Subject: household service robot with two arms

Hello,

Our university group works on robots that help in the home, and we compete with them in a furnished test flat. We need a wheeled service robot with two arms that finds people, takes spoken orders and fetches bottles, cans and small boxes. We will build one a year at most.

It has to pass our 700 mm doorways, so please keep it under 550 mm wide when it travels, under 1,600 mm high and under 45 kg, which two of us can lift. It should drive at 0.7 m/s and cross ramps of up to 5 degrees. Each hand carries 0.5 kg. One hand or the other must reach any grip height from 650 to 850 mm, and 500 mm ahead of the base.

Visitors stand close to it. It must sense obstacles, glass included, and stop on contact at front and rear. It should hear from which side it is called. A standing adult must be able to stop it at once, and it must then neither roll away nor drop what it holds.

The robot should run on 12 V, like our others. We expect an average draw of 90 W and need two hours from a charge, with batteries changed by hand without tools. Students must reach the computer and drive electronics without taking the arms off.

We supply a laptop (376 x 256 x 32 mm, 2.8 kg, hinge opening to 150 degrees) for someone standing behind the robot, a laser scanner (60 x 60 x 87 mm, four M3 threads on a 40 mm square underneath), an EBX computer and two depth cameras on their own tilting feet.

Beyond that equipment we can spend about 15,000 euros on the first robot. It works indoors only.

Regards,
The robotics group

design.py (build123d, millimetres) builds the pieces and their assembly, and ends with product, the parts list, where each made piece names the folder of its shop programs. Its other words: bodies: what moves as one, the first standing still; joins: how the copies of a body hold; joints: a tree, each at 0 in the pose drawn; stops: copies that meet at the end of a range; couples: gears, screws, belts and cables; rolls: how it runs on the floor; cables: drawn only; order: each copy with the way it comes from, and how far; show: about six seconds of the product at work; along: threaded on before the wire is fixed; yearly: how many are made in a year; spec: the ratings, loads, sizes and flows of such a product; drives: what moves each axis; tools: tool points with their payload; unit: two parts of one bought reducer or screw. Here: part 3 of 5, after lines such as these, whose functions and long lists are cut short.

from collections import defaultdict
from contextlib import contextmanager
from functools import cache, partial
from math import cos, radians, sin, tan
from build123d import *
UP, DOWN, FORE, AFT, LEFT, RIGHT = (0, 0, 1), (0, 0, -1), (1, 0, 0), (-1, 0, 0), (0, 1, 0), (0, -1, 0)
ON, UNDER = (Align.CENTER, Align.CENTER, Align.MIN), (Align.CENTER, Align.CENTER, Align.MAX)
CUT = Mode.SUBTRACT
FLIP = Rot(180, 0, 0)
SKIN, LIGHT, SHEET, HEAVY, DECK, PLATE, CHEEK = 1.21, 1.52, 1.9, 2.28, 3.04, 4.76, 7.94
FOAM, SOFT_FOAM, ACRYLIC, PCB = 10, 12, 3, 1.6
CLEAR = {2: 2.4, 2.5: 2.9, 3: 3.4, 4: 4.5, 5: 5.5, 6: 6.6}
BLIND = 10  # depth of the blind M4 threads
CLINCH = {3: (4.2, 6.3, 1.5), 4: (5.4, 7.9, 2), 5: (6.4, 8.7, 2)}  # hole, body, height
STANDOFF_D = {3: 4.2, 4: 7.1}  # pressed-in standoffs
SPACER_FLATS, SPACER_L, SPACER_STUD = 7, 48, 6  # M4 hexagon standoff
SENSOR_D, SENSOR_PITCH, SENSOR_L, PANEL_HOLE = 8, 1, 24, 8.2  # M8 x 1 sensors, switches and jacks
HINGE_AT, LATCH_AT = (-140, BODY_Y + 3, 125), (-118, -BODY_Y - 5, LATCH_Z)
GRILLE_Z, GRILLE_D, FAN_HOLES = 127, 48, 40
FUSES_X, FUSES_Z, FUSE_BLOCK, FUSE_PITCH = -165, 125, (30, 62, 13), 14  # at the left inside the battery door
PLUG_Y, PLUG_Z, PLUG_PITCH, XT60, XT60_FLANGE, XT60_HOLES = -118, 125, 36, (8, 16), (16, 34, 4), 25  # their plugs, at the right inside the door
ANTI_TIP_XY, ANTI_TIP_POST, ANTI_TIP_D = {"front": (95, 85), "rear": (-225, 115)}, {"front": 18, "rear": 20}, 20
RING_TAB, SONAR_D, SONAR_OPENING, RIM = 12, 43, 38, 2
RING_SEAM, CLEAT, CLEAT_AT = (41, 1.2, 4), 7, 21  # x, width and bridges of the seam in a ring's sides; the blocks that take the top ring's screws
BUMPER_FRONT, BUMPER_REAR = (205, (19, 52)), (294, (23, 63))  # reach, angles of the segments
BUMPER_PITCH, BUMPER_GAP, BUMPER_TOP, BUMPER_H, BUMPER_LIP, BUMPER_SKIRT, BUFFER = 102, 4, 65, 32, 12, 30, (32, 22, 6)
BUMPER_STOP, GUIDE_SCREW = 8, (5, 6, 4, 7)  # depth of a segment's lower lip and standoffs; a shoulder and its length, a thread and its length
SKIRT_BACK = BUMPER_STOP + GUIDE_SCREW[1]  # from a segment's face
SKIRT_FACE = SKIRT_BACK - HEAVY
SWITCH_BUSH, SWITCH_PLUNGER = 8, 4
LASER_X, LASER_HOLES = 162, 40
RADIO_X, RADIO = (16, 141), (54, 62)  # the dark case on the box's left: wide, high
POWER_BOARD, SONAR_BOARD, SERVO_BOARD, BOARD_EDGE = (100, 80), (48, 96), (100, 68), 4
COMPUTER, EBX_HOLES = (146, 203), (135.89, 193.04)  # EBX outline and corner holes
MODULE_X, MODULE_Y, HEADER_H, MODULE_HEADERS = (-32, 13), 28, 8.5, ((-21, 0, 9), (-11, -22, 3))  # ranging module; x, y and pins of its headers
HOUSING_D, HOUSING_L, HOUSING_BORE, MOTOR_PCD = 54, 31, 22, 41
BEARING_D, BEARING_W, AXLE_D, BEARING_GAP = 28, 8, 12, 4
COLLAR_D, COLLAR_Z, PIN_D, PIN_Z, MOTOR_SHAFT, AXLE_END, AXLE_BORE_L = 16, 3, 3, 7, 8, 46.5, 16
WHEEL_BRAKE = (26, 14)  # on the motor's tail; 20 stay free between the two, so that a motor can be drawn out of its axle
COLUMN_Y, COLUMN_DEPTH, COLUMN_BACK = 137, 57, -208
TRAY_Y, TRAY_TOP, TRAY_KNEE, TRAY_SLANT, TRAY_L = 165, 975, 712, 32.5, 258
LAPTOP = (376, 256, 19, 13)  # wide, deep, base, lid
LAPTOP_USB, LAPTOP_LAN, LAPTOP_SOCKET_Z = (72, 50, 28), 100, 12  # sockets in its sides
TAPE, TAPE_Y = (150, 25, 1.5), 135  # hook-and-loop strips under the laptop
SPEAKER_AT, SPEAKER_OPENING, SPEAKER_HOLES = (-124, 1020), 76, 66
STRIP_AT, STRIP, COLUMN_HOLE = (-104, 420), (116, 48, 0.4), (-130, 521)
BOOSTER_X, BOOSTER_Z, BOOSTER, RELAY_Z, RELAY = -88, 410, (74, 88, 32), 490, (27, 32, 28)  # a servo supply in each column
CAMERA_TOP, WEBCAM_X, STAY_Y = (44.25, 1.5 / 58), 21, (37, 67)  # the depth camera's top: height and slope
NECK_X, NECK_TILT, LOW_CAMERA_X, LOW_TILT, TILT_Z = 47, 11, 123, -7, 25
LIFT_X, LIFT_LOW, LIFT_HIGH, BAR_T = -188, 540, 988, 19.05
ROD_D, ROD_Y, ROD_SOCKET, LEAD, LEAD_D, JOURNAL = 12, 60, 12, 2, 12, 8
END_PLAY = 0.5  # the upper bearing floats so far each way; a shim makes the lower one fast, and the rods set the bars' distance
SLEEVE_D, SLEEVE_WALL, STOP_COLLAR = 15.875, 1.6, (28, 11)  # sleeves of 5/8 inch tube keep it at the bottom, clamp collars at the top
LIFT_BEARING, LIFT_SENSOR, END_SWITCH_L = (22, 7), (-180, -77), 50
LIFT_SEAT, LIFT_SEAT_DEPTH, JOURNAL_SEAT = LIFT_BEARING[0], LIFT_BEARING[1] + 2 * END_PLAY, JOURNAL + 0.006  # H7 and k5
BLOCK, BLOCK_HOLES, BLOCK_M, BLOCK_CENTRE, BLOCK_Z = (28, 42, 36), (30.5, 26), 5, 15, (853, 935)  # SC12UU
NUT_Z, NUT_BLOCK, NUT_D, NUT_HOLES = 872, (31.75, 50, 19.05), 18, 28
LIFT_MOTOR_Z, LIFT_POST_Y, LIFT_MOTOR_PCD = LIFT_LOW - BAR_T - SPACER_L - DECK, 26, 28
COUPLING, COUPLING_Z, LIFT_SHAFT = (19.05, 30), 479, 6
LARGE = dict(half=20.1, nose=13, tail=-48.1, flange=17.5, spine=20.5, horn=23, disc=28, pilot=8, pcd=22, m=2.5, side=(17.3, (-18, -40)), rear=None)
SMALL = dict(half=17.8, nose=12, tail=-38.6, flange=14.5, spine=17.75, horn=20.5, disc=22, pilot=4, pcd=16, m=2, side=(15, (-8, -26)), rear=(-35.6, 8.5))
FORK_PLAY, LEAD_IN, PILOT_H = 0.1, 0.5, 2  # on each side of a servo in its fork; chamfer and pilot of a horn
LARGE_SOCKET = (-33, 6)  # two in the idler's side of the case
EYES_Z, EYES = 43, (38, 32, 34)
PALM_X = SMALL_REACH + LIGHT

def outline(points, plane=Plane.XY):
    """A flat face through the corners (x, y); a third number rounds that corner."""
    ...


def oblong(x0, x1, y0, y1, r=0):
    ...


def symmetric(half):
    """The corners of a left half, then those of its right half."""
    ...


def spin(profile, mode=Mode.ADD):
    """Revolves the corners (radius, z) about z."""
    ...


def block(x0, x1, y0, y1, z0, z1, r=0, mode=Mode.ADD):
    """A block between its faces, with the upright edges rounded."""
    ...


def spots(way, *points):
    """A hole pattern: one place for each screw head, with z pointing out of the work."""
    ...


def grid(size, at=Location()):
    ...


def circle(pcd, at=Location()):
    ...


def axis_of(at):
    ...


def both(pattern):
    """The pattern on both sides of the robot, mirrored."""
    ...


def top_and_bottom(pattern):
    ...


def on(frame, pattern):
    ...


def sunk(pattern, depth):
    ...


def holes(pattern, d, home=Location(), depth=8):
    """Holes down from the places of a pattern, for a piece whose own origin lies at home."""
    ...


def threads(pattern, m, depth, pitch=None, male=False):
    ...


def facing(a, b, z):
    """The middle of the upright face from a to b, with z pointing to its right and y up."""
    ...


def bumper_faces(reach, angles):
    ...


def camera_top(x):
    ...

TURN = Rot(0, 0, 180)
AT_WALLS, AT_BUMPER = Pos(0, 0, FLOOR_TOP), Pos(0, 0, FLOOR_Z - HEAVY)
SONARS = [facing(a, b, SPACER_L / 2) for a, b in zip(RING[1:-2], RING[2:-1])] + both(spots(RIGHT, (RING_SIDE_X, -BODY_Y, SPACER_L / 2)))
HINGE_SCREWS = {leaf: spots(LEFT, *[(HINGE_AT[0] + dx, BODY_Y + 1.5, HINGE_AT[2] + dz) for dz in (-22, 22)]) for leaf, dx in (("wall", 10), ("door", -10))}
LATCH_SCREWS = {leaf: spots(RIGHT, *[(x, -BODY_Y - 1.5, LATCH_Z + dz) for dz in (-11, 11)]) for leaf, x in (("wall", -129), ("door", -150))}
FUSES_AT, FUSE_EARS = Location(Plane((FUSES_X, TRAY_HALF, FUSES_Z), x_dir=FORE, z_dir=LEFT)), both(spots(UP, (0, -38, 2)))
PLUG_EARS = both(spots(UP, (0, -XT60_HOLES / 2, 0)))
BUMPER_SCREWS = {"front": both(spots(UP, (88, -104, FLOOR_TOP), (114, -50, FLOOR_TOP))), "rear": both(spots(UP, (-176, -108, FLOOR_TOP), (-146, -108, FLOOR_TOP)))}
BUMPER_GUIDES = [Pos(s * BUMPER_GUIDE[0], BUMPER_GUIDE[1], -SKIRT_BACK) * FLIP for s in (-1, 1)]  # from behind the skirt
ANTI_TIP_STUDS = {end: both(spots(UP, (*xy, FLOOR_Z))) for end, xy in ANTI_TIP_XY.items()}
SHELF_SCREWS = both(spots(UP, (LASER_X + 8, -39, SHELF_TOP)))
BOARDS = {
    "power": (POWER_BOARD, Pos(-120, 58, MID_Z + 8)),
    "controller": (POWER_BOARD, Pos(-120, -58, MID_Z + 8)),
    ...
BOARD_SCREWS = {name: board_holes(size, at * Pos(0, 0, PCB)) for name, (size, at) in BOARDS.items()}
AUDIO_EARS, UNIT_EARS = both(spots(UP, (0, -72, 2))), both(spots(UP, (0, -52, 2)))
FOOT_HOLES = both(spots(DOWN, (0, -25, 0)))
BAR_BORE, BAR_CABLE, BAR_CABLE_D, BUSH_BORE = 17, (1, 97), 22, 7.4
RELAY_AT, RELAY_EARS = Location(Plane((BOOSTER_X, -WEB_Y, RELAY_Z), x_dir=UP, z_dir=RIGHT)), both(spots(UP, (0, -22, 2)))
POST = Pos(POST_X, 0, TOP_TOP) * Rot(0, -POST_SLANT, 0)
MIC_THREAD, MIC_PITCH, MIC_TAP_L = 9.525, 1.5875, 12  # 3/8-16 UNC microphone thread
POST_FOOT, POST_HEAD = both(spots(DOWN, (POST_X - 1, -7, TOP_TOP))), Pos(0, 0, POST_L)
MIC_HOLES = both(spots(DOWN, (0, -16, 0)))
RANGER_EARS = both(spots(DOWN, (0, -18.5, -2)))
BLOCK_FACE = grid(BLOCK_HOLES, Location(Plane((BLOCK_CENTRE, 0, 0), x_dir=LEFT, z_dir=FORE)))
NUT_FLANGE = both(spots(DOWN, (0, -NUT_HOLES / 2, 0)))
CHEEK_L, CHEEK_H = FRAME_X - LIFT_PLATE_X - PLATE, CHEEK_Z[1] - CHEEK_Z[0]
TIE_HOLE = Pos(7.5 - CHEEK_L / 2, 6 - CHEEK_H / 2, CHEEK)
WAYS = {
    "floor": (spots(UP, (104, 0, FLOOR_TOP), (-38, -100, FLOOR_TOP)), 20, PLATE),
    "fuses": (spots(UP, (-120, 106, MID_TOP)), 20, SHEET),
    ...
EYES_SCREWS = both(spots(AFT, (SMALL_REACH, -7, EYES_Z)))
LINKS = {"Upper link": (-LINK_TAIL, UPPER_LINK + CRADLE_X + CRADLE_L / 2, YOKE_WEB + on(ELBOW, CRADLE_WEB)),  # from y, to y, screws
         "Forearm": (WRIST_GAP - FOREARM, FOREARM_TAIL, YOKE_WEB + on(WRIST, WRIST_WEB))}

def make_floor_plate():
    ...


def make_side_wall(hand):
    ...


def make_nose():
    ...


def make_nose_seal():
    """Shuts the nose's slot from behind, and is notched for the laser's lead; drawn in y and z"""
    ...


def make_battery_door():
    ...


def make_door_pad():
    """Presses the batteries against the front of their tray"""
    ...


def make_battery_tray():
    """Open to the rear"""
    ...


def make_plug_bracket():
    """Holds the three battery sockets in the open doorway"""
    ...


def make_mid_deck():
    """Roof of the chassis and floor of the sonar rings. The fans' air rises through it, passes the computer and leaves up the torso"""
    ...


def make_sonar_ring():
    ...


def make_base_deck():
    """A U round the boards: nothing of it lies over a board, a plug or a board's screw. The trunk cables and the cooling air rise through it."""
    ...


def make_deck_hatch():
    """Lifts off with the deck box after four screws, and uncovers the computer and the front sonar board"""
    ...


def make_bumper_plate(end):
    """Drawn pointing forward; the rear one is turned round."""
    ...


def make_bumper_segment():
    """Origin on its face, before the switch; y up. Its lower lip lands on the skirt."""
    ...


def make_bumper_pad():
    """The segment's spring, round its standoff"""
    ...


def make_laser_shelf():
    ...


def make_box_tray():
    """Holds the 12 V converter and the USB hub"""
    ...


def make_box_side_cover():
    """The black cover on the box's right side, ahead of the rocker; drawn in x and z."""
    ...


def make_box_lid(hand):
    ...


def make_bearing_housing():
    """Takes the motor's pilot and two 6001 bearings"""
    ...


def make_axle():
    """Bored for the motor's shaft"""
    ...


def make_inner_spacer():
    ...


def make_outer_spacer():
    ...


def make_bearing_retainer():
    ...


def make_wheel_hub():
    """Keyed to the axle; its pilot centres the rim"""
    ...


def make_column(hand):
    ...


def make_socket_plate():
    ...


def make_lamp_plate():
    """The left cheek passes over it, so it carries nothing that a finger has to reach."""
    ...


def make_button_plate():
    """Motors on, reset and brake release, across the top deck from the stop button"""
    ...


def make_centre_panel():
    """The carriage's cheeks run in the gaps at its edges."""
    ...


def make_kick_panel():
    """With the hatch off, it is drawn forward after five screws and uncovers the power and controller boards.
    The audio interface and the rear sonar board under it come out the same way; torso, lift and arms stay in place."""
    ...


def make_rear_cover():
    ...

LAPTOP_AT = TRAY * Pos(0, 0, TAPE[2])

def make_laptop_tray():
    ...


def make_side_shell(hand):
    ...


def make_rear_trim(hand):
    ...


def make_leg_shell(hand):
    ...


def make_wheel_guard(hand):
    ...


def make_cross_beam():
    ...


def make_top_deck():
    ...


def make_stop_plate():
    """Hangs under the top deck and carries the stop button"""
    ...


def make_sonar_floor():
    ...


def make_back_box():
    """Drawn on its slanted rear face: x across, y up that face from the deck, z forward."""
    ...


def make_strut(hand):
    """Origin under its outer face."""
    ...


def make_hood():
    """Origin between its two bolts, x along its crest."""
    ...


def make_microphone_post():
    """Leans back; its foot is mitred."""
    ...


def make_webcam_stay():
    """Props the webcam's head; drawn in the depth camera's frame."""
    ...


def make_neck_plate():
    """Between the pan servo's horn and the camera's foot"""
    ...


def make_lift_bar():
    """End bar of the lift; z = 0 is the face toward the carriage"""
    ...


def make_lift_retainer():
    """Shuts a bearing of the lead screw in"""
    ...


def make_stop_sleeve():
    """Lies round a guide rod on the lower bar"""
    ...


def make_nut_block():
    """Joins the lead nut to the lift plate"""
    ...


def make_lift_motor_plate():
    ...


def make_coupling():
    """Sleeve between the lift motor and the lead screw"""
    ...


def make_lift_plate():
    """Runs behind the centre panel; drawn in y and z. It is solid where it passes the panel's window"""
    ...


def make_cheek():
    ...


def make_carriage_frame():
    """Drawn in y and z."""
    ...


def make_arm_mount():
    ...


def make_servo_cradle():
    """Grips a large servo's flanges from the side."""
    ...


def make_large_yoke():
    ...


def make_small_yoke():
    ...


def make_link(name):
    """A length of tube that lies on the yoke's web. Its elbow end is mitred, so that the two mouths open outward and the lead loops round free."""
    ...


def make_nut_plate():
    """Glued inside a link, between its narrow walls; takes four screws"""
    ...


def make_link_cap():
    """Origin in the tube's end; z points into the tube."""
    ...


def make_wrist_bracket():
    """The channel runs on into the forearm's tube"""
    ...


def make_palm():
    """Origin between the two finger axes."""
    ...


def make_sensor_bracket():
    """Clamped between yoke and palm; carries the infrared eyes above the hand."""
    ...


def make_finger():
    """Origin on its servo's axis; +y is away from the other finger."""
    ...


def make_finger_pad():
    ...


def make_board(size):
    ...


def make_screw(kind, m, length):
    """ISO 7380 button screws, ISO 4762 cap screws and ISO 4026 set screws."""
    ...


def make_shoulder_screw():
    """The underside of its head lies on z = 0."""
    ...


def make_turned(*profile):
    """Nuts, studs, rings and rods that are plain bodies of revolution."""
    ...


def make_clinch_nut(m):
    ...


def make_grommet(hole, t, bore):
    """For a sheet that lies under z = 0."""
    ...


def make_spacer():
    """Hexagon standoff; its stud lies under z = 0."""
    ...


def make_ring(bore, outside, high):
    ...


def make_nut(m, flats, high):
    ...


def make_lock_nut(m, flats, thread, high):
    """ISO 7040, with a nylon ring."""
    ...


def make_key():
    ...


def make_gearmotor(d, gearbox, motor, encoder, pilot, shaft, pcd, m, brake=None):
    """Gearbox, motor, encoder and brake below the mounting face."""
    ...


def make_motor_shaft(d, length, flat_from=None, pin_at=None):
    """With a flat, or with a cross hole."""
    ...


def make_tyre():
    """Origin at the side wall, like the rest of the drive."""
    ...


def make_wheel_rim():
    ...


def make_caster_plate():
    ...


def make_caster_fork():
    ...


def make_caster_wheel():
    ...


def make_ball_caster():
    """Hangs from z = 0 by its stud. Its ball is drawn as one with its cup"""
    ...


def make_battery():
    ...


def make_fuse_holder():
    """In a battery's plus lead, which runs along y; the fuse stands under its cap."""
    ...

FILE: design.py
def make_battery_socket():
    """XT60 with a flange and two nuts; the bracket's face lies on z = 0."""
    (x, y), (wide, long, thick) = (size / 2 for size in XT60), XT60_FLANGE
    with BuildPart() as socket:
        block(-wide / 2, wide / 2, -long / 2, long / 2, -LIGHT - thick, -LIGHT, 3)
        block(-x, x, -y, y, -12, 5, 1)
        block(1 - x, x - 1, 1 - y, y - 1, -2.5, 5, 1, CUT)
        holes(PLUG_EARS, 3)
    return socket.part


def make_battery_plug():
    """XT60 with its cap, in the socket's frame; the live contacts are the sunk ones."""
    x, y = (size / 2 for size in XT60)
    with BuildPart() as plug:
        block(1 - x, x - 1, 1 - y, y - 1, -2, 5, 1)
        block(-x, x, -y, y, 5, 21, 1)
        with Locations(*[Pos(0, s * y, z) for s in (-1, 1) for z in (9, 12, 15)]):
            Box(2 * x, 1, 1.5, mode=CUT)
    return plug.part


def make_hinge_leaf(way):
    """Origin on the pin; way 1 is the fixed leaf, which holds the pin."""
    with BuildPart() as leaf:
        block(way * 3.2, way * 16, -3, -1.5, -30, 30, 0.5)
        for z0, z1 in ((-30, -10.1), (10.1, 30)) if way > 0 else ((-10, 10),):
            block(0, way * 4, -3, -1.5, z0, z1)
            with Locations((0, 0, z0)):
                Cylinder(2.9, z1 - z0, align=ON)
        Cylinder(1.5 if way > 0 else 1.55, 60, mode=Mode.ADD if way > 0 else CUT)
        holes(HINGE_SCREWS["wall" if way > 0 else "door"], CLEAR[3], Pos(HINGE_AT))
    return leaf.part


def make_latch_base():
    """Origin on the lever's pin."""
    with BuildPart() as base:
        block(-18, 5, 3.5, 5, -15, 15)
        for z in (-7, 5.1):
            block(-3, 3, -3, 3.5, z, z + 1.9, 1)
        Cylinder(1.25, 12)
        holes(LATCH_SCREWS["wall"], CLEAR[3], Pos(LATCH_AT))
    return base.part


def make_latch_lever():
    with BuildPart() as lever:
        extrude(outline([(2.6, -2.6, 2), (2.6, 2.6, 2), (-14, 1), (-14, -0.8), (-35, -0.8), (-35, 3), (-37.5, 3), (-40, -1), (-47, -2), (-47, -3.5), (-38, -2.6)]), 5, both=True)
        Hole(1.3)
    return lever.part


def make_latch_keeper():
    with BuildPart() as keeper:
        block(-39, -26, 3.5, 5, -15, 15)
        block(-35, -31, -0.6, 3.5, -5, 5)
        holes(LATCH_SCREWS["door"], CLEAR[3], Pos(LATCH_AT))
    return keeper.part


def make_fan():
    """Draws air in through its face, which lies on z = 0."""
    with BuildPart() as fan:
        block(-25, 25, -25, 25, -10, 0, 4)
        Hole(23.5)
        Cylinder(11, 10, align=UNDER)
        with Locations(*[Rot(0, 0, 360 / 7 * k) * Pos(17, 0, -5) * Rot(40, 0, 0) for k in range(7)]):
            Box(15, 9, 0.8)
        holes(grid((FAN_HOLES, FAN_HOLES)), 3, depth=10)
    return fan.part


def make_transducer():
    """Electrostatic sonar, with its two tabs drawn as one block behind."""
    with BuildPart() as sonar:
        spin([(0, 1), (SONAR_OPENING / 2 - 0.8, 1), (SONAR_OPENING / 2 - 0.3, 0), (SONAR_D / 2, 0), (SONAR_D / 2, -4), (18, -7), (0, -7)])
        block(-4, 4, -1, 1, -11, -7)
    return sonar.part


def make_ranging_module():
    """Stands on two headers over the sonar board; drawn in that board's frame."""
    low = PCB + HEADER_H
    with BuildPart() as module:
        block(*MODULE_X, -MODULE_Y, MODULE_Y, low, low + PCB)
        block(-2, 10, -22, -10, low + PCB, low + 11, 1)  # transformer
        for y in (2, 16):
            block(-18, 4, y - 3.2, y + 3.2, low + PCB, low + 6)
        for x, y, pins in MODULE_HEADERS:
            block(x - 1.27, x + 1.27, y - 1.27 * pins, y + 1.27 * pins, PCB, low)
    return module.part


def make_charger_socket():
    """Three-pole M8 socket to IEC 61076-2-104, which no barrel plug fits; its shoulder lies on z = 0."""
    with BuildPart() as socket:
        spin([(0, -13), (3.25, -13), (3.25, -8), (SENSOR_D / 2, -8), (SENSOR_D / 2, 0), (5.5, 0), (5.5, 4), (3.5, 4), (3.5, 1), (0, 1)])
        holes([Pos(u, v, 1) for u, v in ((-1.7, 0), (1.7, 0), (0, 1.7))], 1, depth=6)
    return socket.part

def make_push_switch():
    """Its shoulder lies on z = 0."""
    with BuildPart() as switch:
        spin([(0, -11), (5.5, -11), (5.5, 0), (SENSOR_D / 2, 0), (SENSOR_D / 2, SWITCH_BUSH), (2, SWITCH_BUSH), (2, SWITCH_BUSH + SWITCH_PLUNGER), (0, SWITCH_BUSH + SWITCH_PLUNGER)])
        block(-3, 3, -0.3, 0.3, -16, -11)
    return switch.part


def make_rocker_switch():
    with BuildPart() as switch:
        block(-9.5, 9.5, -6.35, 6.35, -11, 0)
        block(-10.5, 10.5, -7.5, 7.5, 0, 2)
        extrude(outline([(-8.3, 2), (8.3, 2), (8.3, 5.09), (-8.3, 3.08)], Plane.XZ), 5, both=True)
        block(-3.9, 3.9, -2.4, 2.4, -17.1, -11)
    return switch.part


def make_keystone():
    with BuildPart() as socket:
        block(-8, 8, -7.3, 7.3, -26, 0)
        block(-9, 9, -8.5, 8.5, 0, 1.5)
        extrude(outline([(-8, -6), (-8.4, -SKIN), (8.4, -SKIN), (8, -6)], Plane.XZ), 4, both=True)  # catches
        block(-6, 6, -4, 4, -10, 1.5, mode=CUT)
    return socket.part


def make_stop_button():
    return make_turned((0, -38), (10.5, -38), (10.5, -12), (11, -12), (11, 0), (14.5, 0), (14.5, 4), (9, 4), (9, 10), (19, 10), (19, 20, 7), (0, 20))


def make_laser():
    """UTM-30LX."""
    with BuildPart() as laser:
        block(-30, 30, -30, 30, 0, 42, 4)
        spin([(0, 42), (27.5, 42), (25, 70), (0, 70)])
        spin([(0, 70), (28, 70), (28, 80), (27, 80), (22, 87), (0, 87)])
        with Locations(*grid((42, 42), Pos(0, 0, 70))):  # the cap's four lugs, each with a sunk screw
            Cylinder(7.5, 12, align=ON)
        holes(grid((44, 44), Pos(0, 0, 87)), 6, depth=8)
        holes(grid((LASER_HOLES, LASER_HOLES), FLIP), 3, depth=6)
    return laser.part


def make_computer():
    """EBX single-board computer with its heat sink, fan and sockets."""
    with BuildPart() as computer:
        add(make_board(COMPUTER))
        block(-35, 25, -35, 35, PCB, 7)
        with Locations((-5, 0, 7)):
            with GridLocations(0, 7.5, 1, 10):
                Box(60, 2, 13, align=ON)
        block(-25, 15, -20, 20, 20, 30, 3)
        with Locations((-5, 0, 20)):
            Cylinder(19, 10, align=ON, mode=CUT)
            Cylinder(10, 10, align=ON)
        for y in (-70, -45, 45, 70):
            block(-70, -52, y - 9, y + 9, PCB, 15)
        block(40, 48, -65, 65, PCB, 9)
    return computer.part


def make_eared_unit(deep, wide, high, ears):
    """A boxed unit on z = 0 with a mounting ear at each side."""
    with BuildPart() as unit:
        block(-deep / 2, deep / 2, -wide / 2, wide / 2, 0, high, 3)
        block(-8, 8, ears[0].position.Y - 5, ears[1].position.Y + 5, 0, 2, 3)
        holes(ears, CLEAR[3])
    return unit.part


def make_fuse_block():
    """Four blade fuses in its rear face; the leads and the minus bar are on its front."""
    deep, _, high = FUSE_BLOCK
    with BuildPart() as fuses:
        add(make_eared_unit(*FUSE_BLOCK, FUSE_EARS))
        with Locations((-deep / 2 - 2, 0, high / 2)):
            with GridLocations(0, FUSE_PITCH, 1, 4):
                Box(4, 11, 3.8)
    return fuses.part


def make_radio():
    """The computer's wireless adapter."""
    long, (wide, high) = RADIO_X[1] - RADIO_X[0], RADIO
    with BuildPart() as radio:
        block(-long / 2, long / 2, -wide / 2, wide / 2, 0, high, 3)
        fillet(radio.edges().group_by(Axis.Z)[-1], 2)
    return radio.part


def make_loudspeaker():
    """Faces -z."""
    with BuildPart() as speaker:
        block(-41, 41, -41, 41, 0, 2, 8)
        spin([(0, 2), (38, 2), (24, 20), (27, 20), (27, 36), (0, 36)])
        spin([(0, 0), (35, 0), (10, 14), (0, 9)], CUT)
        holes(grid((SPEAKER_HOLES, SPEAKER_HOLES), Pos(0, 0, 2)), CLEAR[3])
    return speaker.part


def make_laptop():
    """Opened not quite flat; origin at the knee of its tray, x down the keyboard."""
    wide, deep, base, lid = LAPTOP
    upright = Plane(LAPTOP_AT.inverse() * Location(Plane((COLUMN_BACK - 6, 0, TRAY_KNEE + 12), x_dir=UP, z_dir=AFT)))
    with BuildPart() as laptop:
        block(TRAY_L - HEAVY - deep + 4, TRAY_L - HEAVY, -wide / 2, wide / 2, 0, base, 8)
        block(45, 155, -170, 170, base - 1, base, 3, CUT)
        with Locations((100, 0, base - 1)):
            with GridLocations(19, 19.5, 5, 17):
                Box(16, 16.5, 1, align=ON)
        block(170, 225, -15, 75, base - 0.6, base, 3, CUT)
        extrude(outline(oblong(0, deep, -wide / 2, wide / 2, 8), upright), lid)
        extrude(outline(oblong(35, 229, -172, 172), upright.offset(lid)), -1, mode=CUT)
        with Locations(Pos(2, 0, 11) * Rot(90, 0, 0)):
            Cylinder(8, 300)
        with Locations((LAPTOP_USB[0], wide / 2, LAPTOP_SOCKET_Z), *[(x, -wide / 2, LAPTOP_SOCKET_Z) for x in LAPTOP_USB]):
            Box(12.5, 18, 5.1, mode=CUT)  # USB A
        with Locations((LAPTOP_LAN, -wide / 2, LAPTOP_SOCKET_Z)):
            Box(11.8, 24, 8, mode=CUT)  # RJ45
    return laptop.part


def make_camera_foot():
    """The depth camera's foot, with its tilt motor."""
    with BuildPart() as foot:
        loft([outline(oblong(-x, x, -y, y, 6), Plane.XY.offset(z)) for x, y, z in ((31, 34, 0), (31, 34, 7), (13, 15, 17))], ruled=True)
        block(-5, 5, -5, 5, 17, TILT_Z)
        with Locations(Pos(0, 0, TILT_Z) * Rot(90, 0, 0)):
            Cylinder(5, 10)
            Cylinder(2, 20)
        holes(FOOT_HOLES, 3, depth=8)
        holes([FLIP], 24, depth=3)
    return foot.part


def make_camera_bar():
    """The depth camera; origin on its tilt axis."""
    with BuildPart() as bar:
        loft([outline(oblong(-y, y, 27.5 - h, 27.5 + h, 4), Plane.YZ.offset(x)) for x, y, h in ((-29, 124, 16), (29, 141, 17.5))])
        for y in (-7.6, 7.6):
            extrude(outline([(-4, -4, 4), (4, -4, 4), (9, 12), (-9, 12)], Plane.XZ.offset(y)), 2.5, both=True)
        holes(spots(LEFT, (0, 12, 0)), 4.1, depth=24)
        holes(spots(FORE, *[(29, y, 27.5) for y in (-38, 12, 37)]), 20, depth=1.5)  # projector and two cameras
        holes(spots(FORE, *[(28, y, 27.5) for y in (-38, 12, 37)]), 9, depth=2)
        holes(spots(FORE, (29, -12, 27.5)), 3, depth=1)
        for s in (-1, 1):  # vents in the ends
            end = facing(*[(29, -141), (-29, -124)][::-1], 27.5) if s < 0 else facing((29, 141), (-29, 124), 27.5)
            with Locations(*[end * Pos(u, 0) * Rot(0, 0, s * -25) for u in range(-20, 21, 5)]):
                Box(2, 24, 2, mode=CUT)
    return bar.part


def make_webcam():
    """Clips over the depth camera; drawn in that camera's frame."""
    with BuildPart() as webcam:
        extrude(outline([camera_top(-29), camera_top(22), (22, 51, 3), (-22, 51), (-4, 80, 60), (26, 98), (23, 105), (-10, 85, 60), (-35, 49, 4), (-34, 32), (-29, 32)], Plane.XZ.offset(8)), -44)
        extrude(outline([(-26, 53), (0, 53), (16, 90), (4, 100), (-26, 80)], Plane.XZ.offset(0)), -28, mode=CUT)
        with Locations(Pos(36, 0, 103)):
            Sphere(17.5)
        extrude(outline(oblong(WEBCAM_X, 44, 90, 116, 6), Plane.XZ), -STAY_Y[1])
        with Locations(Pos(44, 0, 103) * Rot(0, 90, 0)):
            Cylinder(13, 10, align=ON)
        holes(spots(FORE, (54, 0, 103)), 14, depth=2)
    return webcam.part


def make_shotgun_microphone():
    """Barrel along x in its foam, on an elastic cradle; origin under the shoe."""
    with BuildPart() as microphone:
        Cylinder(15, 9, align=ON)
        extrude(outline([(-52, 14, 5), (-20, 8), (30, 8), (72, 16, 5), (72, 30, 5), (-52, 30, 5)], Plane.XZ), 14, both=True)
        for x in (-30, 14, 58):
            for y in (-12, 12):
                with Locations(Pos(x, y, 42) * Rot(0, 22, 0)):
                    Cylinder(3.5, 40)
        with Locations(*[Pos(x, 0, 31) for x in range(-18, 7, 5)]):  # ribs
            Box(2, 28, 4)
        with Locations(Pos(56, -14, 22) * Rot(90, 0, 0)):  # the cradle's knob
            Cylinder(9, 8, align=ON)
            with PolarLocations(10, 8):
                Cylinder(2, 8, align=ON, mode=CUT)
        extrude(outline([(-42, 96, 5), (42, 96), (42, 54), (-28, 52, 5)], Plane.XZ), 17, both=True)
        revolve(outline([(38, 77), (38, 100, 8), (198, 98, 12), (198, 77)], Plane.XZ), Axis((0, 0, 77), FORE))
        holes([FLIP], MIC_THREAD, depth=10)
    return microphone.part


def make_boundary_microphone():
    with BuildPart() as microphone:
        spin([(0, 0), (33, 0), (33, 6), (12, 22, 34), (0, 22)])
        holes(MIC_HOLES, 3, depth=8)
    return microphone.part


def make_ranger():
    """Infrared range sensor; hangs from z = 0."""
    with BuildPart() as sensor:
        block(-6.5, 6.5, -14.5, 14.5, -13, 0, 1)
        block(-4, 4, -22.5, 22.5, -2, 0, 3)
        holes(spots(FORE, (6.5, -8, -7), (6.5, 8, -7)), 7, depth=1)
        holes(RANGER_EARS, CLEAR[3])
    return sensor.part


def make_bushing_block():
    """SC12UU; origin on the rod."""
    deep, wide, long = BLOCK
    with BuildPart() as bushing:
        extrude(outline(symmetric([(BLOCK_CENTRE, wide / 2), (-9, wide / 2), (-9, 11), (BLOCK_CENTRE - deep, 8)])), long / 2, both=True)
        Hole(ROD_D / 2 + 0.01)
        holes(BLOCK_FACE, BLOCK_M, depth=12)
    return bushing.part


def make_stop_collar():
    """Drawn shut on its rod; its screw lies sunk across the slit."""
    d, high = STOP_COLLAR
    with BuildPart() as collar:
        spin(oblong(ROD_D / 2 - 0.005, d / 2, 0, high))
        block(-d / 2, 0, -0.6, 0.6, 0, high, mode=CUT)
        with Locations(Pos(-10, 0, high / 2) * Rot(90, 0, 0)):
            Cylinder(2, 8)
        holes(spots(RIGHT, (-10, -d / 2, high / 2)), 7, depth=d / 2 - 8)
    return collar.part


def make_cleat():
    with BuildPart() as cleat:
        Box(CLEAT, CLEAT, CLEAT, align=UNDER)
        Hole(1.5)
    return cleat.part


def make_lead_screw():
    """Tr12 x 2, whose 9.5 core takes the turned ends; z = 0 is its lower shoulder."""
    length, low, r, seat, wide = LIFT_HIGH - LIFT_LOW + END_PLAY, COUPLING_Z + 17 - LIFT_LOW, JOURNAL / 2 - 0.01, JOURNAL_SEAT / 2, LIFT_BEARING[1]
    with BuildPart() as screw:
        spin([(0, low), (r - 0.5, low), (r, low + 0.5), (r, -wide), (seat, -wide), (seat, 0), (LEAD_D / 2, 0),
              (LEAD_D / 2, length), (seat, length), (seat, length + wide + 0.5), (seat - 0.5, length + wide + 1), (0, length + wide + 1)])
        block(JOURNAL / 2 - 0.5, r, -r, r, low, low + 12, mode=CUT)
    return screw.part


def make_lead_nut():
    with BuildPart() as nut:
        Cylinder(NUT_D / 2 - 0.03, 18, align=ON)
        block(-12, 12, -19, 19, -5, 0, 8)
        Hole(LEAD_D / 2 + 0.05)
        holes(sunk(NUT_FLANGE, -5), CLEAR[3])
    return nut.part


def servo_holes(servo):
    y, xs = servo["side"]
    rear = [(servo["rear"][0], s * servo["rear"][1]) for s in (-1, 1)] if servo["rear"] else []
    return top_and_bottom([Pos(*p, servo["flange"]) for p in [(x, s * y) for x in xs for s in (-1, 1)] + rear])


def horn_holes(servo):
    return top_and_bottom(circle(servo["pcd"], Pos(0, 0, servo["horn"])))


def make_servo_case(servo):
    half, nose, tail = servo["half"], servo["nose"], servo["tail"]
    with BuildPart() as case:
        extrude(outline(symmetric([(nose, half - 8), (nose - 8, half), (tail, half, 2)])), servo["flange"], both=True)
        chamfer(case.edges().group_by(Axis.Z)[0] + case.edges().group_by(Axis.Z)[-1], LEAD_IN)
        block(tail + 7, -servo["disc"] / 2 - 1, 7.3 - half, half - 7.3, -servo["spine"], servo["spine"], 2)
        for s in (-1, 1):  # waist, and two bus sockets
            block(tail + 4, nose - 12, s * (half - 1.5), s * (half + 1), 7 - servo["flange"], servo["flange"] - 7, mode=CUT)
            if servo is LARGE:
                with Locations((LARGE_SOCKET[0], s * LARGE_SOCKET[1], -servo["spine"])):
                    Box(12, 5, 6, align=ON, mode=CUT)
            else:
                block(tail + 7, tail + 19, s * (half - 6), s * half, -2.5, 2.5, mode=CUT)
        Hole(4.05)
        holes(servo_holes(servo), servo["m"], depth=6)
    return case.part


def make_servo_horn(servo):
    """Horn, shaft and idler, each end with a pilot."""
    r, pilot, low, high = servo["disc"] / 2, servo["pilot"] / 2, servo["flange"] + 0.1, servo["horn"]
    half = [(4, low), (r, low), (r, high - LEAD_IN), (r - LEAD_IN, high), (pilot, high), (pilot, high + PILOT_H), (0, high + PILOT_H)]
    with BuildPart() as horn:
        spin(symmetric(half))
        holes(horn_holes(servo), servo["m"], depth=high - low)
    return horn.part


def make_hand_sensor():
    """Bus sensor module with an infrared eye ahead and one to each side; drawn in the hand's frame."""
    long, wide, high = EYES
    with BuildPart() as sensor:
        block(PALM_X, PALM_X + long, -wide / 2, wide / 2, EYES_Z - high / 2, EYES_Z + high / 2, 3)
        with Locations(*[Pos(PALM_X + x, y, EYES_Z + s * high / 2) for x in (7, 19, 31) for y in (-wide / 2, wide / 2) for s in (-1, 1)]):
            Box(6, 6, 6, mode=CUT)
        holes(spots(FORE, (PALM_X + long, 0, EYES_Z + 6)) + both(spots(LEFT, (PALM_X + 12, wide / 2, EYES_Z + 6))), 8, depth=1.5)
        holes(sunk(EYES_SCREWS, LIGHT), 3, depth=8)
    return sensor.part


def make_touch_sensor():
    """The tab of a force-sensing film; its lead leaves toward -y. The film under the pad isn't drawn"""
    with BuildPart() as tab:
        block(-4, 4, -4, 6, 0, 3, 1)
    return tab.part


def make_patch(long, wide, thick):
    with BuildPart() as patch:
        block(-long / 2, long / 2, -wide / 2, wide / 2, 0, thick, 1)
    return patch.part


def make_cable_tie():
    """Through a cheek's tie hole and round the cables under it; drawn in the cheek's frame."""
    top, low, across = TIE_HOLE.position.Y - 1.8, -CHEEK_H / 2 - 6.7, Plane.YZ.offset(TIE_HOLE.position.X)
    with BuildPart() as tie:
        extrude(outline([(low - 1, -1, 2.5), (top + 1, -1, 1), (top + 1, CHEEK + 1, 1), (low - 1, CHEEK + 1, 2.5)], across), 1.25, both=True)
        extrude(outline([(low, 0, 1.5), (top, 0), (top, CHEEK), (low, CHEEK, 1.5)], across), 2, both=True, mode=CUT)
    return tie.part


# ---------------------------------------------------------------- parts list

AL_SHEET, AL_BAR, AL_TUBE = "aluminium 5052-H32", "aluminium 6061-T6", "aluminium 6063-T6"
BLACK, GREY, SILVER, BLUE, BARE = "#1b1d20 paint", "#54585c paint", "#b9bbbd paint", "#12318f paint", "aluminium"
CASE, STEEL = "#17181a plastic", "steel"
makers, pieces = {}, {}


def made(name, maker, material, finish, folder=None, **more):
    makers[name] = maker
    pieces[name] = {"folder": folder or name.lower().replace(" ", "_"), "material": material, "finish": finish, **more}


def handed(name, maker, *rest, **more):
    for hand in ("right", "left"):
        made(f"{hand.title()} {name}", partial(maker, hand), *rest, **more)


def bought(name, maker, what, finish=None, grams=None, **more):
    makers[name] = maker
    pieces[name] = {"bought": what, **({"finish": finish} if finish else {}), **({"grams": grams} if grams else {}), **more}


made("Floor plate", make_floor_plate, AL_SHEET, BLACK)
handed("side wall", make_side_wall, AL_SHEET, BLACK)
made("Nose", make_nose, AL_SHEET, "#2b3036 paint")
made("Nose seal", make_nose_seal, "foam", "black foam")
made("Battery door", make_battery_door, AL_SHEET, BLACK)
made("Door pad", make_door_pad, "foam", "black foam")
made("Battery tray", make_battery_tray, AL_SHEET, BARE)
made("Plug bracket", make_plug_bracket, AL_SHEET, BARE)
made("Mid deck", make_mid_deck, AL_SHEET, BLACK)
made("Sonar ring", make_sonar_ring, AL_SHEET, "#2b3036 paint")
made("Base deck", make_base_deck, AL_SHEET, BLACK)
made("Deck hatch", make_deck_hatch, AL_SHEET, BLACK)
made("Front bumper plate", partial(make_bumper_plate, "front"), AL_SHEET, BLACK)
made("Rear bumper plate", partial(make_bumper_plate, "rear"), AL_SHEET, BLACK)
made("Bumper segment", make_bumper_segment, AL_SHEET, "#2b3036 paint")
made("Middle bumper segment", make_bumper_segment, AL_SHEET, SILVER, "bumper_segment")
made("Bumper pad", make_bumper_pad, "foam", "black foam")
made("Laser shelf", make_laser_shelf, AL_SHEET, BARE)
made("Box tray", make_box_tray, AL_SHEET, BLACK)
made("Box side cover", make_box_side_cover, "acrylic", CASE)
handed("box lid", make_box_lid, AL_SHEET, "#cdd1d3 paint")
made("Bearing housing", make_bearing_housing, AL_BAR, BARE)
made("Axle", make_axle, "steel C45", "blackened steel")
made("Inner spacer", make_inner_spacer, AL_BAR, BARE)
made("Outer spacer", make_outer_spacer, AL_BAR, BARE)
made("Bearing retainer", make_bearing_retainer, AL_SHEET, BARE)
made("Wheel hub", make_wheel_hub, AL_BAR, BARE)
handed("column", make_column, AL_SHEET, GREY)
made("Socket plate", make_socket_plate, AL_SHEET, GREY)
made("Lamp plate", make_lamp_plate, AL_SHEET, BLACK)
made("Button plate", make_button_plate, AL_SHEET, BLACK)
made("Centre panel", make_centre_panel, AL_SHEET, "#0c3a78 paint")
made("Kick panel", make_kick_panel, AL_SHEET, "#0c3a78 paint")
made("Rear cover", make_rear_cover, AL_SHEET, SILVER)
made("Laptop tray", make_laptop_tray, AL_SHEET, BLACK)
handed("side shell", make_side_shell, AL_SHEET, BLUE)
handed("rear trim", make_rear_trim, AL_SHEET, BLUE)
handed("leg shell", make_leg_shell, AL_SHEET, SILVER)
handed("wheel guard", make_wheel_guard, AL_SHEET, BLUE)
made("Cross beam", make_cross_beam, AL_SHEET, "#2b3036 paint")
made("Top deck", make_top_deck, AL_SHEET, BLACK)
made("Sonar floor", make_sonar_floor, AL_SHEET, BLACK)
made("Back box", make_back_box, AL_SHEET, BLUE)
made("Stop plate", make_stop_plate, AL_SHEET, BARE)
handed("strut", make_strut, AL_SHEET, BLUE)
made("Hood", make_hood, "ASA", "#23233a paint", inside="#a58a4e paint")
made("Microphone post", make_microphone_post, AL_BAR, BLUE, threads=threads([POST_HEAD], MIC_THREAD, MIC_TAP_L, MIC_PITCH) + threads(on(POST.inverse(), POST_FOOT), 4, BLIND))
made("Neck plate", make_neck_plate, AL_SHEET, BLACK)
made("Webcam stay", make_webcam_stay, AL_SHEET, "#e6e6e4 paint")
made("Lift bar", make_lift_bar, AL_BAR, BARE)
made("Lift retainer", make_lift_retainer, AL_SHEET, BARE)
made("Stop sleeve", make_stop_sleeve, AL_BAR, BARE)
made("Nut block", make_nut_block, AL_BAR, BARE)
made("Lift motor plate", make_lift_motor_plate, AL_SHEET, BARE)
made("Coupling", make_coupling, "free-cutting steel 11SMnPb30", "blackened steel")
made("Lift plate", make_lift_plate, AL_BAR, BARE)
made("Cheek", make_cheek, AL_BAR, BARE)
made("Carriage frame", make_carriage_frame, AL_BAR, "#3c4044 paint")
made("Arm mount", make_arm_mount, AL_SHEET, BARE)
made("Servo cradle", make_servo_cradle, AL_SHEET, BLACK)
made("Large yoke", make_large_yoke, AL_SHEET, BARE)
made("Small yoke", make_small_yoke, AL_SHEET, BARE)
for name in LINKS:
    made(name, partial(make_link, name), AL_TUBE, BARE)
made("Nut plate", make_nut_plate, "mild steel S235", "zinc steel")
made("Link cap", make_link_cap, "PETG", "#1c3ea8 plastic")
made("Wrist bracket", make_wrist_bracket, AL_SHEET, BARE)
made("Palm", make_palm, AL_SHEET, BARE)
made("Sensor bracket", make_sensor_bracket, AL_SHEET, BARE)
made("Finger", make_finger, AL_SHEET, BARE)
made("Blue finger pad", make_finger_pad, "foam", "#2c3f9e foam", "finger_pad")
made("Dark finger pad", make_finger_pad, "foam", "#39423c foam", "finger_pad")
made("Power board", partial(make_board, POWER_BOARD), "FR4", "green")
made("Controller board", partial(make_board, POWER_BOARD), "FR4", "green")
made("Sonar board", partial(make_board, SONAR_BOARD), "FR4", "green")
made("Servo board", partial(make_board, SERVO_BOARD), "FR4", "green")

WHEEL_MOTOR = "DC gear motor 12 V 40 W 38.3:1 with cross-drilled shaft, 500-count encoder and spring-applied brake of 0.06 N m"
LIFT_GEARMOTOR = "DC gear motor 12 V 20 W 5:1 with encoder"
WHEEL, CASTER = "foam-filled wheel 195 x 48", "swivel castor 50 mm"
CAMERA, LEAD_SET = "Kinect depth camera 12 V 12 W with tilt motor", "lead screw Tr12x2 with acetal nut"
HINGE, LATCH = "butt hinge 60 x 32", "over-centre draw latch with keeper"
bought("Wheel motor", partial(make_gearmotor, 51, 36, 66, 8, (HOUSING_BORE - 0.04, 4), MOTOR_SHAFT, MOTOR_PCD, 4, WHEEL_BRAKE), WHEEL_MOTOR, STEEL, 720, threads=threads(circle(MOTOR_PCD), 4, 9))
bought("Wheel motor shaft", partial(make_motor_shaft, MOTOR_SHAFT, 19, pin_at=PIN_Z + SHEET), WHEEL_MOTOR, STEEL, 15)
bought("Lift motor", partial(make_gearmotor, 36, 27, 50, 16, (13.8, 2), LIFT_SHAFT, LIFT_MOTOR_PCD, 3), LIFT_GEARMOTOR, STEEL, 280, threads=threads(circle(LIFT_MOTOR_PCD), 3, 9))
bought("Lift motor shaft", partial(make_motor_shaft, LIFT_SHAFT, 22, flat_from=8), LIFT_GEARMOTOR, STEEL, 8)
bought("Wheel bearing inner ring", partial(make_ring, AXLE_D, 17.1, BEARING_W), "BEARING 6001")
bought("Wheel bearing outer ring", partial(make_ring, 17.3, BEARING_D, BEARING_W), "BEARING 6001")
bought("Lift bearing inner ring", partial(make_ring, JOURNAL, 12.5, LIFT_BEARING[1]), "BEARING 608")
bought("Lift bearing outer ring", partial(make_ring, 12.7, *LIFT_BEARING), "BEARING 608")
bought("Bearing shim", partial(make_ring, 16, LIFT_SEAT - 0.1, 2 * END_PLAY), "shim ring DIN 988 16 x 22 x 1", STEEL, 1.4)
bought("Key", make_key, "parallel key DIN 6885 A 4 x 4 x 10", STEEL, 1)
bought("Cross pin", partial(make_turned, *oblong(PIN_D / 2 - 0.6, PIN_D / 2, -COLLAR_D, 0)), "spring pin ISO 8752 3 x 16", "blackened steel", 0.6)  # 3.4 before it is driven in
bought("Axle washer", partial(make_ring, 4.3, 16, 1.5), "mudguard washer 4.3 x 16 x 1.5", "zinc steel", 2)
bought("Tyre", make_tyre, WHEEL, "black rubber", 560, material="rubber")
bought("Wheel rim", make_wheel_rim, WHEEL, CASE, 150)
bought("Caster plate", make_caster_plate, CASTER, "zinc steel", 40)
bought("Caster fork", make_caster_fork, CASTER, "zinc steel", 50)
bought("Caster wheel", make_caster_wheel, CASTER, "grey rubber", 40)
bought("Ball caster", make_ball_caster, "ball castor 19 mm, 25 kg, with stud M6 x 10", CASE, 45, threads=threads([Pos(0, 0, 10)], 6, 10, male=True))
for name, high, grams in (("Front anti-tip post", ANTI_TIP_POST["front"], 14), ("Anti-tip post", ANTI_TIP_POST["rear"], 15)):
    bought(name, partial(make_ring, 6, ANTI_TIP_D, high), f"round aluminium standoff M6, {ANTI_TIP_D} x {high}, female-female", BARE, grams, threads=threads([Pos(0, 0, high)], 6, high))
bought("Battery", make_battery, "sealed lead-acid battery 12 V 7 Ah", CASE, 2100)
bought("Fuse block", make_fuse_block, "fuse block 32 V 100 A with minus bar and four blade fuses: 2 x 25 A, 15 A, 10 A", CASE, 50)
bought("Fuse holder", make_fuse_holder, "in-line holder with a mini blade fuse 25 A", CASE, 6)
bought("Battery socket", make_battery_socket, "panel connector XT60E1-M, 30 A", "#e0b818 plastic", 6, threads=threads(sunk(PLUG_EARS, LIGHT), 3, XT60_FLANGE[2]))
bought("Battery plug", make_battery_plug, "cable plug XT60H-F, 30 A", "#e0b818 plastic", 4)
bought("Fixed hinge leaf", partial(make_hinge_leaf, 1), HINGE, "blackened steel", 14)
bought("Moving hinge leaf", partial(make_hinge_leaf, -1), HINGE, "blackened steel", 10)
bought("Latch base", make_latch_base, LATCH, "chrome", 8)
bought("Latch lever", make_latch_lever, LATCH, "chrome", 8)
bought("Latch keeper", make_latch_keeper, LATCH, "chrome", 5)
bought("Fan", make_fan, "fan 50 x 10, 12 V 1 W", CASE, 18, threads=threads(grid((FAN_HOLES, FAN_HOLES)), 3, 10))
bought("Sonar transducer", make_transducer, "electrostatic sonar transducer 43 mm, 50 kHz", "#b98d58 paint", 8)
bought("Ranging module", make_ranging_module, "sonar ranging module, series 6500, 5 V 0.1 A, 2 A in the burst", "#1d5a35 plastic", 17)
bought("Bumper switch", make_push_switch, "momentary plunger switch M8x1, 24 V 1 A, switching after 0.5 of its 4 mm", CASE, 5, threads=threads([Pos(0, 0, SWITCH_BUSH)], SENSOR_D, SWITCH_BUSH, SENSOR_PITCH, True))
bought("Shoulder screw", make_shoulder_screw, "shoulder screw 5 x 6, thread M4 x 7", "stainless steel", 3.3, threads=threads([Pos(0, 0, -GUIDE_SCREW[1])], *GUIDE_SCREW[2:], male=True))
bought("Buffer", partial(make_patch, *BUFFER), "self-adhesive polyurethane buffer 32 x 22 x 6", "white plastic", 5)
bought("Cleat", make_cleat, "aluminium mounting block M3, 7 x 7 x 7", BARE, 0.8, threads=threads([Location()], 3, CLEAT))
bought("Rocker switch", make_rocker_switch, "SWITCH rocker", "#b5321e plastic")
for name, what, finish in (("Yellow button", "push button M8x1, motors on", "#e0c020 plastic"), ("Red button", "push button M8x1, reset", "#d02020 plastic"),
                           ("Brake button", "push button M8x1, 24 V 1 A, frees the wheels while it is held", "#3a3d42 plastic"), ("Yellow lamp", "panel LED M8x1, 12 V 0.2 W, yellow", "#e0c020 plastic"),
                           ("Green lamp", "panel LED M8x1, 12 V 0.2 W, green", "#8fd42a plastic"), ("Red lamp", "panel LED M8x1, 12 V 0.2 W, red", "#d0303c plastic"),
                           ("Amber lamp", "panel LED M8x1, 12 V 0.2 W, amber", "#d08420 plastic")):
    bought(name, partial(make_turned, (0, -16), (3.25, -16), (3.25, -9), (4, -9), (4, 0), (6, 0), (6, 1.2), (3.5, 2.6), (0, 2.6)), what, finish, 4, threads=threads([Location()], SENSOR_D, 9, SENSOR_PITCH, True))
bought("Stop button", make_stop_button, "latching emergency stop button 22 mm, normally closed, 24 V 3 A", "#c8201a plastic", 45, threads=threads([Location()], 22, 12, 1, True))
bought("Stop button nut", partial(make_nut, 22, 27, 5), "lock nut M22x1", CASE, 3, threads=threads([Pos(0, 0, 5)], 22, 5, 1))
bought("Jack", partial(make_turned, (0, -13), (3.25, -13), (3.25, -8), (4, -8), (4, 0), (5, 0), (5, 2), (2.8, 2), (2.8, -7), (0, -7)), "JACK 5.5x2.1")
bought("Charger socket", make_charger_socket, "panel socket M8x1, 3 poles, 30 V 4 A", "chrome", 5, threads=threads([Location()], SENSOR_D, 8, SENSOR_PITCH, True))
bought("Audio jack", partial(make_turned, (0, -16), (3.25, -16), (3.25, -8), (4, -8), (4, 0), (5, 0), (5, 2), (1.8, 2), (1.8, -13), (0, -13)), "panel socket M8x1 for a 3.5 mm stereo plug", CASE, 3,
       threads=threads([Location()], SENSOR_D, 8, SENSOR_PITCH, True))
bought("Keystone socket", make_keystone, "keystone coupler RJ45", CASE, 6)
bought("Laser scanner", make_laser, "laser scanner UTM-30LX 12 V 8 W", CASE, 370, threads=threads(grid((LASER_HOLES, LASER_HOLES), FLIP), 3, 6))
bought("Computer", make_computer, "EBX single-board computer 5 V 20 W with fan cooler", "#1d5a35 plastic", 435)
bought("Converter", partial(make_eared_unit, 56, 88, 26, UNIT_EARS), "DC-DC converter 9-18 V to 12 V 50 W", BARE, 170)
bought("Step-up converter", partial(make_eared_unit, *BOOSTER, UNIT_EARS), "DC-DC step-up converter 12 V to 18.5 V 15 A 280 W", BARE, 350)
bought("Servo relay", partial(make_eared_unit, *RELAY, RELAY_EARS), "flange-mounted relay, normally open 30 A, coil 12 V 1 W with diode", CASE, 33)
bought("USB hub", partial(make_eared_unit, 28, 88, 22, UNIT_EARS), "USB hub 5 V, 4 ports", CASE, 60)
bought("Wireless adapter", make_radio, "USB wireless adapter 5 V 2 W", "#3a3a38 plastic", 90)
bought("Audio interface", partial(make_eared_unit, 40, 126, 130, AUDIO_EARS), "USB audio interface with amplifier 12 V 10 W", CASE, 520)
bought("Loudspeaker", make_loudspeaker, "two-way loudspeaker 3.5 inch 4 ohm", CASE, 240)
bought("Laptop", make_laptop, "laptop 15.6 inch with its own battery", "#26262a plastic", 2800)
bought("Camera foot", make_camera_foot, CAMERA, CASE, 130, threads=threads(FOOT_HOLES, 3, 8))
bought("Camera bar", make_camera_bar, CAMERA, CASE, 430)
bought("Webcam", make_webcam, "USB webcam with clip", CASE, 120)
bought("Shotgun microphone", make_shotgun_microphone, "shotgun microphone with windscreen and elastic mount", "#121014 plastic", 176, threads=threads([FLIP], MIC_THREAD, 10, MIC_PITCH))
bought("Boundary microphone", make_boundary_microphone, "omnidirectional boundary microphone", "#2a2624 plastic", 90, threads=threads(MIC_HOLES, 3, 8))
bought("Infrared sensor", make_ranger, "infrared range sensor 5 V", CASE, 5)
for name, what, length in (("Beam emitter", "through-beam emitter", SENSOR_L), ("Beam receiver", "through-beam receiver, open collector,", SENSOR_L),
                           ("End switch", "inductive proximity switch, 2 mm on all metals, open collector,", END_SWITCH_L)):
    bought(name, partial(make_turned, *oblong(0, SENSOR_D / 2, -length, 0)), f"{what} M8x1, 12 V", "chrome", round(length / 3), threads=threads([Location()], SENSOR_D, length, SENSOR_PITCH, True))
ROD_L = LIFT_HIGH - LIFT_LOW + 2 * ROD_SOCKET
bought("Guide rod", partial(make_turned, (0, 0), (5.5, 0), (ROD_D / 2 - 0.005, 0.5), (ROD_D / 2 - 0.005, ROD_L - 0.5), (5.5, ROD_L), (0, ROD_L)), f"hardened and ground shaft 12 h6 x {ROD_L}", "chrome", 418)
bought("Stop collar", make_stop_collar, "one-piece aluminium clamp collar 12 x 28 x 11", BARE, 15)
bought("Bushing block", make_bushing_block, "linear ball bushing block SC12UU", BARE, 100, threads=threads(BLOCK_FACE, BLOCK_M, 12))

bought("Lead screw", make_lead_screw, LEAD_SET, STEEL, 348)
bought("Lead nut", make_lead_nut, LEAD_SET, "white plastic", 8)
for size, servo, what, grams in (("Large", LARGE, "bus servo RX-64, 200:1, 5.3 N m at 18.5 V", 125), ("Small", SMALL, "bus servo RX-28, 193:1, 3.7 N m at 18.5 V", 72)):
    bought(f"{size} servo", partial(make_servo_case, servo), what, CASE, grams - 10, threads=threads(servo_holes(servo), servo["m"], 6))
    bought(f"{size} servo horn", partial(make_servo_horn, servo), what, BARE, 10, threads=threads(horn_holes(servo), servo["m"], 5.4))
bought("Hand sensor", make_hand_sensor, "bus sensor module with three infrared eyes, 9 to 24 V", "#2e3338 plastic", 37, threads=threads(sunk(EYES_SCREWS, LIGHT), 3, 8))
bought("Touch sensor", make_touch_sensor, "force-sensing film with plug, 5 V", CASE, 1)
bought("Patch", partial(make_patch, 26, 26, 1.5), "self-adhesive hook-and-loop patch 26 x 26", "black fabric", 1)
bought("Laptop tape", partial(make_patch, *TAPE), "self-adhesive hook-and-loop strip 150 x 25, both halves", "black fabric", 4)
bought("Cover strip", partial(make_patch, *STRIP), "self-adhesive PVC strip 116 x 48", "#12318f plastic", 3)
bought("Cable bush", partial(make_grommet, BAR_CABLE_D, BAR_T, BUSH_BORE), "split rubber strain-relief bush for a hole of 22 and cables of 7.5", "black rubber", 8, material="rubber")
bought("Cable tie", make_cable_tie, "nylon cable tie 2.5 x 100", CASE, 0.3)
bought("Hood washer", partial(make_ring, 6.4, 18, 1.6), "washer ISO 7093 M6", "stainless steel", 3)
bought("Spacer", make_spacer, f"aluminium hexagon standoff M4 x {SPACER_L}, male-female", BARE, 5,
       threads=threads([Location()], 4, SPACER_STUD, male=True) + threads([Pos(0, 0, SPACER_L)], 4, BLIND))
bought("Lock nut M6", partial(make_lock_nut, 6, 10, 5.2, 7), "ISO7040 M6")
bought("Thin nut M8", partial(make_nut, 8, 13, 4), "ISO4035 M8x1")
bought("Microphone stud", partial(make_turned, *oblong(0, MIC_THREAD / 2, -19, 0)), "threaded stud 3/8-16 x 19", STEEL, 9, threads=threads([Location()], MIC_THREAD, 19, MIC_PITCH, True))
bought("Nut M3", partial(make_nut, 3, 5.5, 2.4), "ISO4032 M3")
for m, length in ((3, 8), (3, 10), (6, 10)):
    bought(f"Stud M{m}x{length}", partial(make_turned, (0, 0), (m / 2, 0), (m / 2, length - 0.12 * m), (0.38 * m, length), (0, length)), f"STUD M{m}x{length}")
for m, length in ((3, 8), (3, 10), (4, 8)):
    bought(f"Standoff M{m}x{length}", partial(make_ring, m, STANDOFF_D[m], length), f"STANDOFF M{m}x{length}")
for m in CLINCH:
    bought(f"Clinch nut M{m}", partial(make_clinch_nut, m), f"CLINCH M{m}")


# ---------------------------------------------------------------- assembly, in its order
# The screws of wheels, casters, bumper segments, lift, arms and neck, all set screws and the plain M3 nuts are set with medium thread locker.

places, bodies, joins, order, moves = defaultdict(list), defaultdict(list, base=[]), [], [], []
joints, drives, TOUCH = [], [], {}
open_groups = [order]


def new(piece, at, body="base"):
    """Places the next copy of a piece, and gives its name."""
    places[piece].append(at)
    bodies[body].append(f"{piece}-{len(places[piece])}")
    return bodies[body][-1]


def step(names, way, travel):
    move = {"path": [tuple(v) for v in way]} if isinstance(way, list) else {"from": tuple(way), "travel": travel}
    open_groups[-1].append({"put": list(names), **(move if any("put" in done for done in open_groups[-1]) else {})})


@contextmanager
def group(name, way, travel=0):
    """What is put inside is built aside, then brought in as one."""
    open_groups.append([])
    yield
    steps = open_groups.pop()
    open_groups[-1].append({"group": name, "steps": steps})
    step(["@" + name], way, travel)


def put_all(piece, pattern, travel, body="base", back=False, join=None):
    """Copies that each come in along their own z (or against it); join = (copy, kind)."""
    by_way, names = defaultdict(list), [new(piece, at, body) for at in pattern]
    for name, at in zip(names, pattern):
        by_way[tuple(round(v * (-1 if back else 1), 6) + 0 for v in axis_of(at))].append(name)
    for way, some in by_way.items():
        step(some, way, travel)
    joins.extend([name, *join] for name in names if join)
    return names


def put(piece, at, way=UP, travel=60, body="base", nuts=(), studs=(), standoffs=(), join=None):
    """One copy, with its pressed-in fasteners: nuts = [(thread, screw pattern, grip)], studs = [(thread, length, heads)], standoffs = [(thread, length, screw pattern, grip)]."""
    name = new(piece, at, body)
    if nuts or studs or standoffs:
        with group(f"{name} with inserts", way, travel):
            step([name], way, travel)
            for m, pattern, grip in nuts:
                put_all(f"Clinch nut M{m}", [at * FLIP for at in sunk(pattern, grip)], 4, body, join=(name, "press"))
            for m, length, pattern in studs:
                put_all(f"Stud M{m}x{length}", [at * FLIP for at in pattern], length + 2, body, True, (name, "press"))
            for m, length, pattern, grip in standoffs:
                put_all(f"Standoff M{m}x{length}", sunk(pattern, grip + length), length + 2, body, True, (name, "press"))
    else:
        step([name], way, travel)
    if join:
        joins.append([name, *join])
    return name


def screws(m, length, pattern, body="base", kind=None, travel=0):
    kind = kind or ("ISO4762" if m < 3 else "ISO7380")
    piece = f"{'Set screw' if kind == 'ISO4026' else 'Screw'} M{m}x{length}"
    bought(piece, partial(make_screw, kind, m, length), f"{kind} M{m}x{length}")
    return put_all(piece, pattern, travel or length + 2, body)


def thin_nuts(pattern, grip):
    put_all("Thin nut M8", [at * FLIP for at in sunk(pattern, grip)], SENSOR_L)


def grommets(way, body="base", side_of=list):
    pattern, hole, t = WAYS[way]
    piece = f"Grommet {hole}x{t:.1f}"
    bought(piece, partial(make_grommet, hole, t, hole - 4), f"rubber grommet, bore {hole - 4}, for a hole of {hole} in sheet {t:.1f}", "black rubber", 1, material="rubber")
    put_all(piece, side_of(pattern), 10, body)


def unit(parts, way, travel):
    """The parts of one bought unit, each (piece, place, body)."""
    names = [new(*part) for part in parts]
    step(names, way, travel)
    return names


def hinge(name, parent, at, span=None, **more):
    """A joint about the z of a place; it moves the body of its name."""
    joints.append({"name": name, "type": "hinge", "on": parent, "moves": name, "at": tuple(at.position), "axis": tuple(axis_of(at)), **({"range": list(span)} if span else {}), **more})


def way_of(frame, direction):
    return (frame * Pos(direction)).position - frame.position


def servo_joint(size, at, turned, name, parent, way, travel, span, **more):
    """A bus servo; rated at a fifth of its stall torque, and its speed is that without load.
    Its peak is the stall torque; the limit of 1.3 N m for shoulders and elbows is set on the finished robot."""
    parts = unit([(f"{size} servo", at, parent), (f"{size} servo horn", turned, name)], way, travel)
    hinge(name, parent, at, span, **more)
    stall, speed = (5.3, 380) if size == "Large" else (3.7, 510)
    drives.append({"joint": name, "by": parts, "rated": round(stall / 5, 2), "peak": stall, "speed": speed, "brake": False})


def depth_camera(at, tilt, name, parent):
    pivot = at * Pos(0, 0, TILT_Z)
    parts = unit([("Camera foot", at, parent), ("Camera bar", pivot * Rot(0, tilt, 0), name)], UP, 40)
    hinge(name, parent, pivot * Rot(-90, 0, 0), (-27 - tilt, 27 - tilt))
    drives.append({"joint": name, "by": parts, "rated": 0.25, "peak": 0.5, "speed": 30, "brake": False})
    return parts[1], pivot * Rot(0, tilt, 0)


def board(piece, name, body="base", path=None):
    at = BOARDS[name][1]
    if piece == "Sonar board":
        with group(f"{name} board", path or UP, SPACER_L + 10):
            bare = put(piece, at)
            put("Ranging module", at, UP, 15, join=(bare, "solder"))
    else:
        put(piece, at, path or axis_of(at), SPACER_L + 10, body)
    screws(3, 6, BOARD_SCREWS[name], body, travel=SPACER_L + 10)


def sonar_ring(at, way, travel, cleats=()):
    with group(f"sonar ring {len(places['Sonar ring']) + 1}", way, travel):
        ring = put("Sonar ring", at)
        put_all("Sonar transducer", sunk(on(at, SONARS), LIGHT), 14, back=True, join=(ring, "glue"))
        put_all("Cleat", cleats, 12, join=(ring, "glue"))


def bumper(end):
    """A segment slides on two shoulder screws, which are tightened on its standoffs and hold it against its foam pads, squeezed by 1.8. It stands 0.5 before
    its switch, which trips 0.5 further, and lands on lip and standoffs after 3.7. Struck square it presses the plunger 3.2 of its 4; struck at an end or at its
    lower edge it tilts about the screws' heads and presses it 1 or more."""
    reach, turn = (BUMPER_FRONT, Location()) if end == "front" else (BUMPER_REAR, TURN)
    faces = on(turn, bumper_faces(*reach))
    with group(f"{end} bumper", DOWN, 70):
        put(f"{end.title()} bumper plate", AT_BUMPER * turn, nuts=[(4, BUMPER_SCREWS[end], PLATE + HEAVY)] + [(4, SHELF_SCREWS, PLATE + HEAVY)] * (end == "front"),
            studs=[(6, 10, ANTI_TIP_STUDS[end])])
        put_all("Bumper switch", sunk(faces, SKIRT_BACK), SWITCH_BUSH + SWITCH_PLUNGER + 1, back=True)
        put_all("Thin nut M8", sunk(faces, SKIRT_FACE), 12)
        for k, face in enumerate(faces):
            guides, middle = on(face, BUMPER_GUIDES), (end, k) == ("front", 2)
            with group(f"{end} segment {k + 1}", axis_of(face), 25):
                segment = put("Middle bumper segment" if middle else "Bumper segment", face, standoffs=[(GUIDE_SCREW[2], BUMPER_STOP, guides, GUIDE_SCREW[1])])
                put_all("Bumper pad", sunk(guides, SKIRT_BACK - LIGHT), 15, join=(segment, "glue"))
                put_all("Buffer", [face] * middle, 8, join=(segment, "glue"))
            put_all("Shoulder screw", guides, GUIDE_SCREW[1] + GUIDE_SCREW[3] + 2)
    screws(4, 10, BUMPER_SCREWS[end])
